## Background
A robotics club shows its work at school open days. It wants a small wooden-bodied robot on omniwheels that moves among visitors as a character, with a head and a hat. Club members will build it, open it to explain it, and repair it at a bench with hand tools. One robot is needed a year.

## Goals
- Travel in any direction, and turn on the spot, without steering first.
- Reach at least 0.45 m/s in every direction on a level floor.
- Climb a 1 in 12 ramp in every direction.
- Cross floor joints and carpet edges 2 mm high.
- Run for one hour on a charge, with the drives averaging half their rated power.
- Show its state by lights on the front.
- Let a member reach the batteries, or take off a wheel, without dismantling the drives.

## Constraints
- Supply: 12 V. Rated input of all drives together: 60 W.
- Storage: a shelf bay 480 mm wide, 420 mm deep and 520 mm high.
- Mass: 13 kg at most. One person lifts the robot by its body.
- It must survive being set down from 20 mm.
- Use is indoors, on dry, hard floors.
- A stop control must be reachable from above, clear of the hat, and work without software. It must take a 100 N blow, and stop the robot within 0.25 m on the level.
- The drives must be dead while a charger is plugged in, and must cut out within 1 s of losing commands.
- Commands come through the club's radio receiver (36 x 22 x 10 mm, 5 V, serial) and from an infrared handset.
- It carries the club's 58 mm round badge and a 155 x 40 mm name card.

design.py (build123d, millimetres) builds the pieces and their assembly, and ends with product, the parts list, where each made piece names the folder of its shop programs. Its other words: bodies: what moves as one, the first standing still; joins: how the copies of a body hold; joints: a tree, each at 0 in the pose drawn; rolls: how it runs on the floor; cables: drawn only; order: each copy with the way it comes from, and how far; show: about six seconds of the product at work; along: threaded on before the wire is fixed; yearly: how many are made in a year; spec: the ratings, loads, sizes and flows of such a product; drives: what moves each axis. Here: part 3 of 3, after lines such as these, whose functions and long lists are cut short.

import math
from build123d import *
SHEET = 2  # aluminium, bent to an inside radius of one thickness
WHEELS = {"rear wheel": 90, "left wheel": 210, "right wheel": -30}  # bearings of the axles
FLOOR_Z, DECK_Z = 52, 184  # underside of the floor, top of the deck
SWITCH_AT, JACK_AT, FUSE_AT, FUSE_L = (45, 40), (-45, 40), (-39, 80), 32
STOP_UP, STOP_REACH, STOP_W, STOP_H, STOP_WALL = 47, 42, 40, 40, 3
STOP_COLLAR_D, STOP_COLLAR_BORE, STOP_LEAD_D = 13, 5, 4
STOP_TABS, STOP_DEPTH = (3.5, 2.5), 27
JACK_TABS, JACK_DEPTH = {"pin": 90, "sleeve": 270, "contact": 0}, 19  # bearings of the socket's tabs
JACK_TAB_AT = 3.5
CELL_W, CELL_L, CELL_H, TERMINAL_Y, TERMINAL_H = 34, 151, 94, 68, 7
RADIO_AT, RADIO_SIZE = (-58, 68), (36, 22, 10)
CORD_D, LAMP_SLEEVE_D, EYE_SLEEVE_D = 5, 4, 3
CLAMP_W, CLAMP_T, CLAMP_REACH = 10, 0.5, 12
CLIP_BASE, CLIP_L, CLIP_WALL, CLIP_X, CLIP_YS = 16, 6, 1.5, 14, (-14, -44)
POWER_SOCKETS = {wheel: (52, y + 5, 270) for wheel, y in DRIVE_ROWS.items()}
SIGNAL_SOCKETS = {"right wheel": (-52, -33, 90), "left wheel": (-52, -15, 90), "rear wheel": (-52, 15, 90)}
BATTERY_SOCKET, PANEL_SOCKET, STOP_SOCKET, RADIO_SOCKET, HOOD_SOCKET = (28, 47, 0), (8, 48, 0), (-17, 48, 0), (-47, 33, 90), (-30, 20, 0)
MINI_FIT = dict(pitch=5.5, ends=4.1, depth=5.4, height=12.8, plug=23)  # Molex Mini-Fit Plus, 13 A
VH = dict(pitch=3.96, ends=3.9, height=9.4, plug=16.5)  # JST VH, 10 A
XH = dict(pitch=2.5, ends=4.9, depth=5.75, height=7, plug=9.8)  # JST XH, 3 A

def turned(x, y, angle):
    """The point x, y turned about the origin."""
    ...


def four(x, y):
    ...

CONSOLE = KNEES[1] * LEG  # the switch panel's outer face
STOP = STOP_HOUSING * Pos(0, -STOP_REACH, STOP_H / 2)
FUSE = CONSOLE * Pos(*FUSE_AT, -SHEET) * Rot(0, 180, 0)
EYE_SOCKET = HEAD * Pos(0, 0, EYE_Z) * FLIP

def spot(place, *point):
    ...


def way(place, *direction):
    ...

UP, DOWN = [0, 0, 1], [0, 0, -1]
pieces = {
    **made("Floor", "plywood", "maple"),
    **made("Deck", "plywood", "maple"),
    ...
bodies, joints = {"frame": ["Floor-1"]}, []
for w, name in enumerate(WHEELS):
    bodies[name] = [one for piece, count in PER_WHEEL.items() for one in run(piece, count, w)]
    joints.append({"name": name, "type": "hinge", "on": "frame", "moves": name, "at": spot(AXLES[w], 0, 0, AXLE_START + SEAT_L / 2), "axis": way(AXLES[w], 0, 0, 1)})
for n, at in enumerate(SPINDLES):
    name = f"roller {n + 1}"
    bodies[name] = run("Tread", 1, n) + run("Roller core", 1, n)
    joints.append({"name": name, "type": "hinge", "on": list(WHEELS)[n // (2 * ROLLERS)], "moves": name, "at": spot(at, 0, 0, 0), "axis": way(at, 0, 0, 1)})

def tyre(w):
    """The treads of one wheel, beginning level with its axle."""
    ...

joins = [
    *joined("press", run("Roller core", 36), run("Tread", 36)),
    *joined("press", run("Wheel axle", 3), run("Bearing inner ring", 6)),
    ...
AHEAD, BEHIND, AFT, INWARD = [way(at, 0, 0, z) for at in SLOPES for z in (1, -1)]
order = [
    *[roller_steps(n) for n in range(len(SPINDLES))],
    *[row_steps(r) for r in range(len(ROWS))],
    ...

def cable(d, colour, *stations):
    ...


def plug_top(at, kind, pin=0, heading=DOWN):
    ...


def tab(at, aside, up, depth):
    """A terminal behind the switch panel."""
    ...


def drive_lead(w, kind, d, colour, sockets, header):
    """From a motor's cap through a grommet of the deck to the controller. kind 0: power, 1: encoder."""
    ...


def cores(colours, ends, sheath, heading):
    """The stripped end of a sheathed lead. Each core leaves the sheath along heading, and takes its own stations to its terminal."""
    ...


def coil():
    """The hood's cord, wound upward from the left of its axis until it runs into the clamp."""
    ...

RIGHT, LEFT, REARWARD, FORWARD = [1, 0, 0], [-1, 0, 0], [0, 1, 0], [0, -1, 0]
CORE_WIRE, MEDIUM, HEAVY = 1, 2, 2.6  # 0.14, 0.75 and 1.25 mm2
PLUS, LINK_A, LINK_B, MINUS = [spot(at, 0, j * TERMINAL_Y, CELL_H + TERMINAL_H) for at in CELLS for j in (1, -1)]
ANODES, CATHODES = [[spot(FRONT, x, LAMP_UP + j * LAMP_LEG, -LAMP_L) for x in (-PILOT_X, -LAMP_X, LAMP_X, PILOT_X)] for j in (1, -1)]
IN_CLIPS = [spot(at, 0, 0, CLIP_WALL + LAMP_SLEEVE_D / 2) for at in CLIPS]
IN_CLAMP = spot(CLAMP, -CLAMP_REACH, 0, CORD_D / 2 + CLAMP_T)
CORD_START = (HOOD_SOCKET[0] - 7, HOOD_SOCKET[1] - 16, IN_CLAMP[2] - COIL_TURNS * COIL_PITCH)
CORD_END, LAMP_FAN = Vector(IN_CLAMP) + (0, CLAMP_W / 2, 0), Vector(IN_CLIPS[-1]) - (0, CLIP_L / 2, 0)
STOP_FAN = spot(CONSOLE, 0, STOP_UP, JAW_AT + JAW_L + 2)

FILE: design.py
# Rails
#   Battery, 12 V 10 A: two 6 V 7 Ah batteries in series. A sleeved lead of 60 mm runs from the plus tab to the 10 A blade fuse; from there
#     1.25 mm2 to the battery plug J4. The tabs take insulated push-on ends, red and black.
#   Drives, 12 V, 9.6 A at most: behind the main switch (J9, outer pins) and Q2, which blocks a reversed battery and passes the braking
#     current back. D2 clamps it.
#   Control, 12 V 0.2 A: behind the 0.5 A resettable fuse F1, for the stop's first contact, the relays' coils, two lamps and the converter.
#   5 V, 0.2 A: step-down converter U4, for the controller A1, the buffer U5, the current sensors, the encoders, the radio, the eye and two lamps.
#   Charge, 14.7 V 2 A: from an automatic lead-acid charger for cyclic use, by the charge socket (J9, inner pins) and the 3 A blade fuse F2,
#     straight to the batteries: the charger senses them, and loses 0.15 V at 2 A and nothing at the end.
# Loads
#   Rear, left and right motor, 1.7 A rated, 3.2 A peak: two half bridges each (U11 and U12 to U31 and U32; 44 A, 0.02 ohms a pair when hot,
#     0.6 W a pair at the peak, switching included); current sensors U13 to U33;
#     3 A blade fuses F3 to F5, between the bridges and the relays' working contacts; changeover relays K1 to K3; sockets J1 to J3, 2 x 0.75 mm2
#     through the right grommet. The bridges conduct both ways, so a motor brakes into the batteries when its duty is lowered. A1 keeps each
#     motor's voltage within 6.4 V of the back-EMF that its encoder gives, and trims that by the sensor 1000 times a second: 3.2 A at most,
#     driving or braking. It stops all three wheels if a bridge reports a fault, or an encoder stands for 2 s under drive.
#   Stop button, J11, has two contacts, with an empty pin between their pairs. The first feeds the relays' coils from 12 V; the second holds
#     U5 open against ground, and U5 feeds the bridges' inputs and the coils' transistor. Either stops the robot alone. A1 reads both, and
#     doesn't start again once they have disagreed; a short from one pair to the other trips F1.
#   The charge socket's break contact holds U5 open in the same way: any plug in it, live or not, shuts the bridges off and drops the relays.
#     A1 reads it, and does the same under 10.5 V, when commands fail for half a second, or when its watchdog resets it.
#     A relay at rest lays 4.7 ohms across its motor, which brakes it with 1.7 A at most, with the power off too. No capacitor lies behind
#     a relay, and A1 closes them only while the wheels stand.
#   Encoders: two inputs of A1 each, sockets J5 to J7, four cores through the left grommet. Radio: A1's serial input, J8.
#   Lamps (five cores) and eye (5 V, signal, ground): J10, the hood's only plug, by a sheathed, coiled cord of 8 x 0.14 mm2. It draws out to
#     500 mm, so that the hood is laid down beside the robot, and draws itself back over the board. The clamp under the head's screw takes
#     its pull; from there the cores go on in two sleeves.
cables = [
    *[drive_lead(w, 0, 4.5, "red", POWER_SOCKETS, VH) for w in range(3)],
    *[drive_lead(w, 1, 3.5, "grey", SIGNAL_SOCKETS, XH) for w in range(3)],
    cable(HEAVY, "blue", (LINK_A, UP), ((0, -TERMINAL_Y, 307), LEFT), (LINK_B, DOWN)),
    cable(HEAVY, "red", (PLUS, UP), ((16, 77, 299), REARWARD), ((14, 86, 290), DOWN), ((14, 91, 270), DOWN), (spot(FUSE, -FUSE_L / 2, 0, 6), RIGHT)),
    cable(HEAVY, "red", (spot(FUSE, FUSE_L / 2, 0, 6), RIGHT), ((64, 90, 270), UP), ((60, 76, 322), UP), ((44, 70, 338), LEFT), ((25, 57, 338), FORWARD),
          plug_top(BATTERY_SOCKET, MINI_FIT, -0.5)),
    cable(HEAVY, "black", (MINUS, UP), ((-7, 64, 301), RIGHT), ((34, 61, 303), RIGHT), ((50, 48, 326), UP), ((40, 47, 337), LEFT),
          plug_top(BATTERY_SOCKET, MINI_FIT, 0.5)),
    cable(HEAVY, "red", plug_top(PANEL_SOCKET, VH, 2, UP), ((15, 61, 339), REARWARD), ((2, 74, 339), LEFT), ((-32, 74, 339), LEFT), ((-46, 68, 320), DOWN),
          ((-45, 68, 240), DOWN), (tab(SWITCH_AT, 0, 9, SHEET + 25), AFT)),
    cable(HEAVY, "red", plug_top(PANEL_SOCKET, VH, -2, UP), ((0, 59, 334), REARWARD), ((-10, 69, 334), LEFT), ((-28, 67, 334), LEFT), ((-41, 62, 316), DOWN),
          ((-43, 62, 226), DOWN), (tab(SWITCH_AT, 0, -9, SHEET + 25), AFT)),
    *[cable(MEDIUM, colour, plug_top(PANEL_SOCKET, VH, pin, UP), ((x + 4, 60, 329), REARWARD), ((x, 81, 308), DOWN), ((x, 82, z + 14), DOWN), ((x + 14, 82, z), RIGHT),
            ((end - 11, y + 4, z), RIGHT), ((end, y, z - 12), DOWN), (tab(JACK_AT, *turned(JACK_TAB_AT, 0, JACK_TABS[terminal]), JACK_DEPTH), AFT))
      for colour, terminal, pin, x, y, z, end in (("red", "pin", 1, 8, 77, 248, 45), ("yellow", "contact", 0, 4, 79.5, 244, 41), ("black", "sleeve", -1, 0, 73, 240, 45))],
    *cores(("red", "yellow", "white", "black"), [[(spot(STOP, x, STOP_TABS[1] + 4, -STOP_DEPTH - 5 + y / 3), way(STOP, 0, -1, 0)), (spot(STOP, x, y, -STOP_DEPTH), UP)] for x, y in four(*STOP_TABS)], STOP_FAN, AFT),
    cable(STOP_LEAD_D, "yellow", (STOP_FAN, INWARD), (spot(CONSOLE, 0, STOP_UP, -2 * SHEET), INWARD), ((-5, 85, 243), UP), ((-17, 80, 311), UP), ((-17, 64, 328), FORWARD),
          plug_top(STOP_SOCKET, XH)),
    *cores(("white",) * 4 + ("black", "red", "yellow", "black"), [[plug_top(HOOD_SOCKET, XH, pin - 3.5)] for pin in range(8)], CORD_START, REARWARD),
    cable(CORD_D, "black", (CORD_START, FORWARD), *coil(), (Vector(IN_CLAMP) - (0, CLAMP_W / 2, 0), REARWARD), (CORD_END, REARWARD)),
    cable(LAMP_SLEEVE_D, "black", (CORD_END, REARWARD), ((1, 17, 343), RIGHT), ((CLIP_X, 4, 343), FORWARD), *[(at, FORWARD) for at in IN_CLIPS], (LAMP_FAN, FORWARD)),
    *cores(("white",) * 4 + ("black",), [[(leg, AHEAD)] for leg in (*ANODES, CATHODES[-1])], LAMP_FAN, FORWARD),
    *[cable(CORE_WIRE, "black", (one, BEHIND), ((Vector(one) + Vector(other)) / 2 + Vector(BEHIND) * 5, RIGHT), (other, AHEAD)) for one, other in zip(CATHODES, CATHODES[1:])],
    cable(EYE_SLEEVE_D, "black", (CORD_END, REARWARD), ((-20, 25, 338), REARWARD), ((-10, 35, 337), RIGHT), ((3, 28, 349), UP), (spot(EYE_SOCKET, 0, 0, XH["plug"]), UP)),
    cable(3, "grey", ((RADIO_AT[0] - 8, RADIO_AT[1], DECK_Z + RADIO_SIZE[2]), UP), ((-67, 36, 270), UP), ((-67, 33, 314), UP), ((-57, 33, 324), RIGHT), plug_top(RADIO_SOCKET, XH)),
]

product = {
    "name": "Omniwheel robot",
    "yearly": 1,
    "pieces": pieces,
    "bodies": bodies,
    "joins": joins,
    "joints": joints,
    "drives": [{"joint": name, "by": [f"Gearbox-{w + 1}", f"Output shaft-{w + 1}"], "rated": 1.6, "peak": 3.2, "speed": 312, "brake": False} for w, name in enumerate(WHEELS)],
    "rolls": {"along": RIGHT, "wheels": [[name, *tyre(w)] for w, name in enumerate(WHEELS)]},
    "cables": cables,
    "order": order,
    "show": [
        {"light": True, "seconds": 0.5},
        {"move": {"roll": 450}, "seconds": 1.5},
        {"move": {"roll": -450}, "seconds": 2.5},
        {"move": {"roll": 0}, "seconds": 1.5},
    ],
    "spec": {"grams": 10000, "volts": 12, "watts": 60, "run_hours": 1},
}
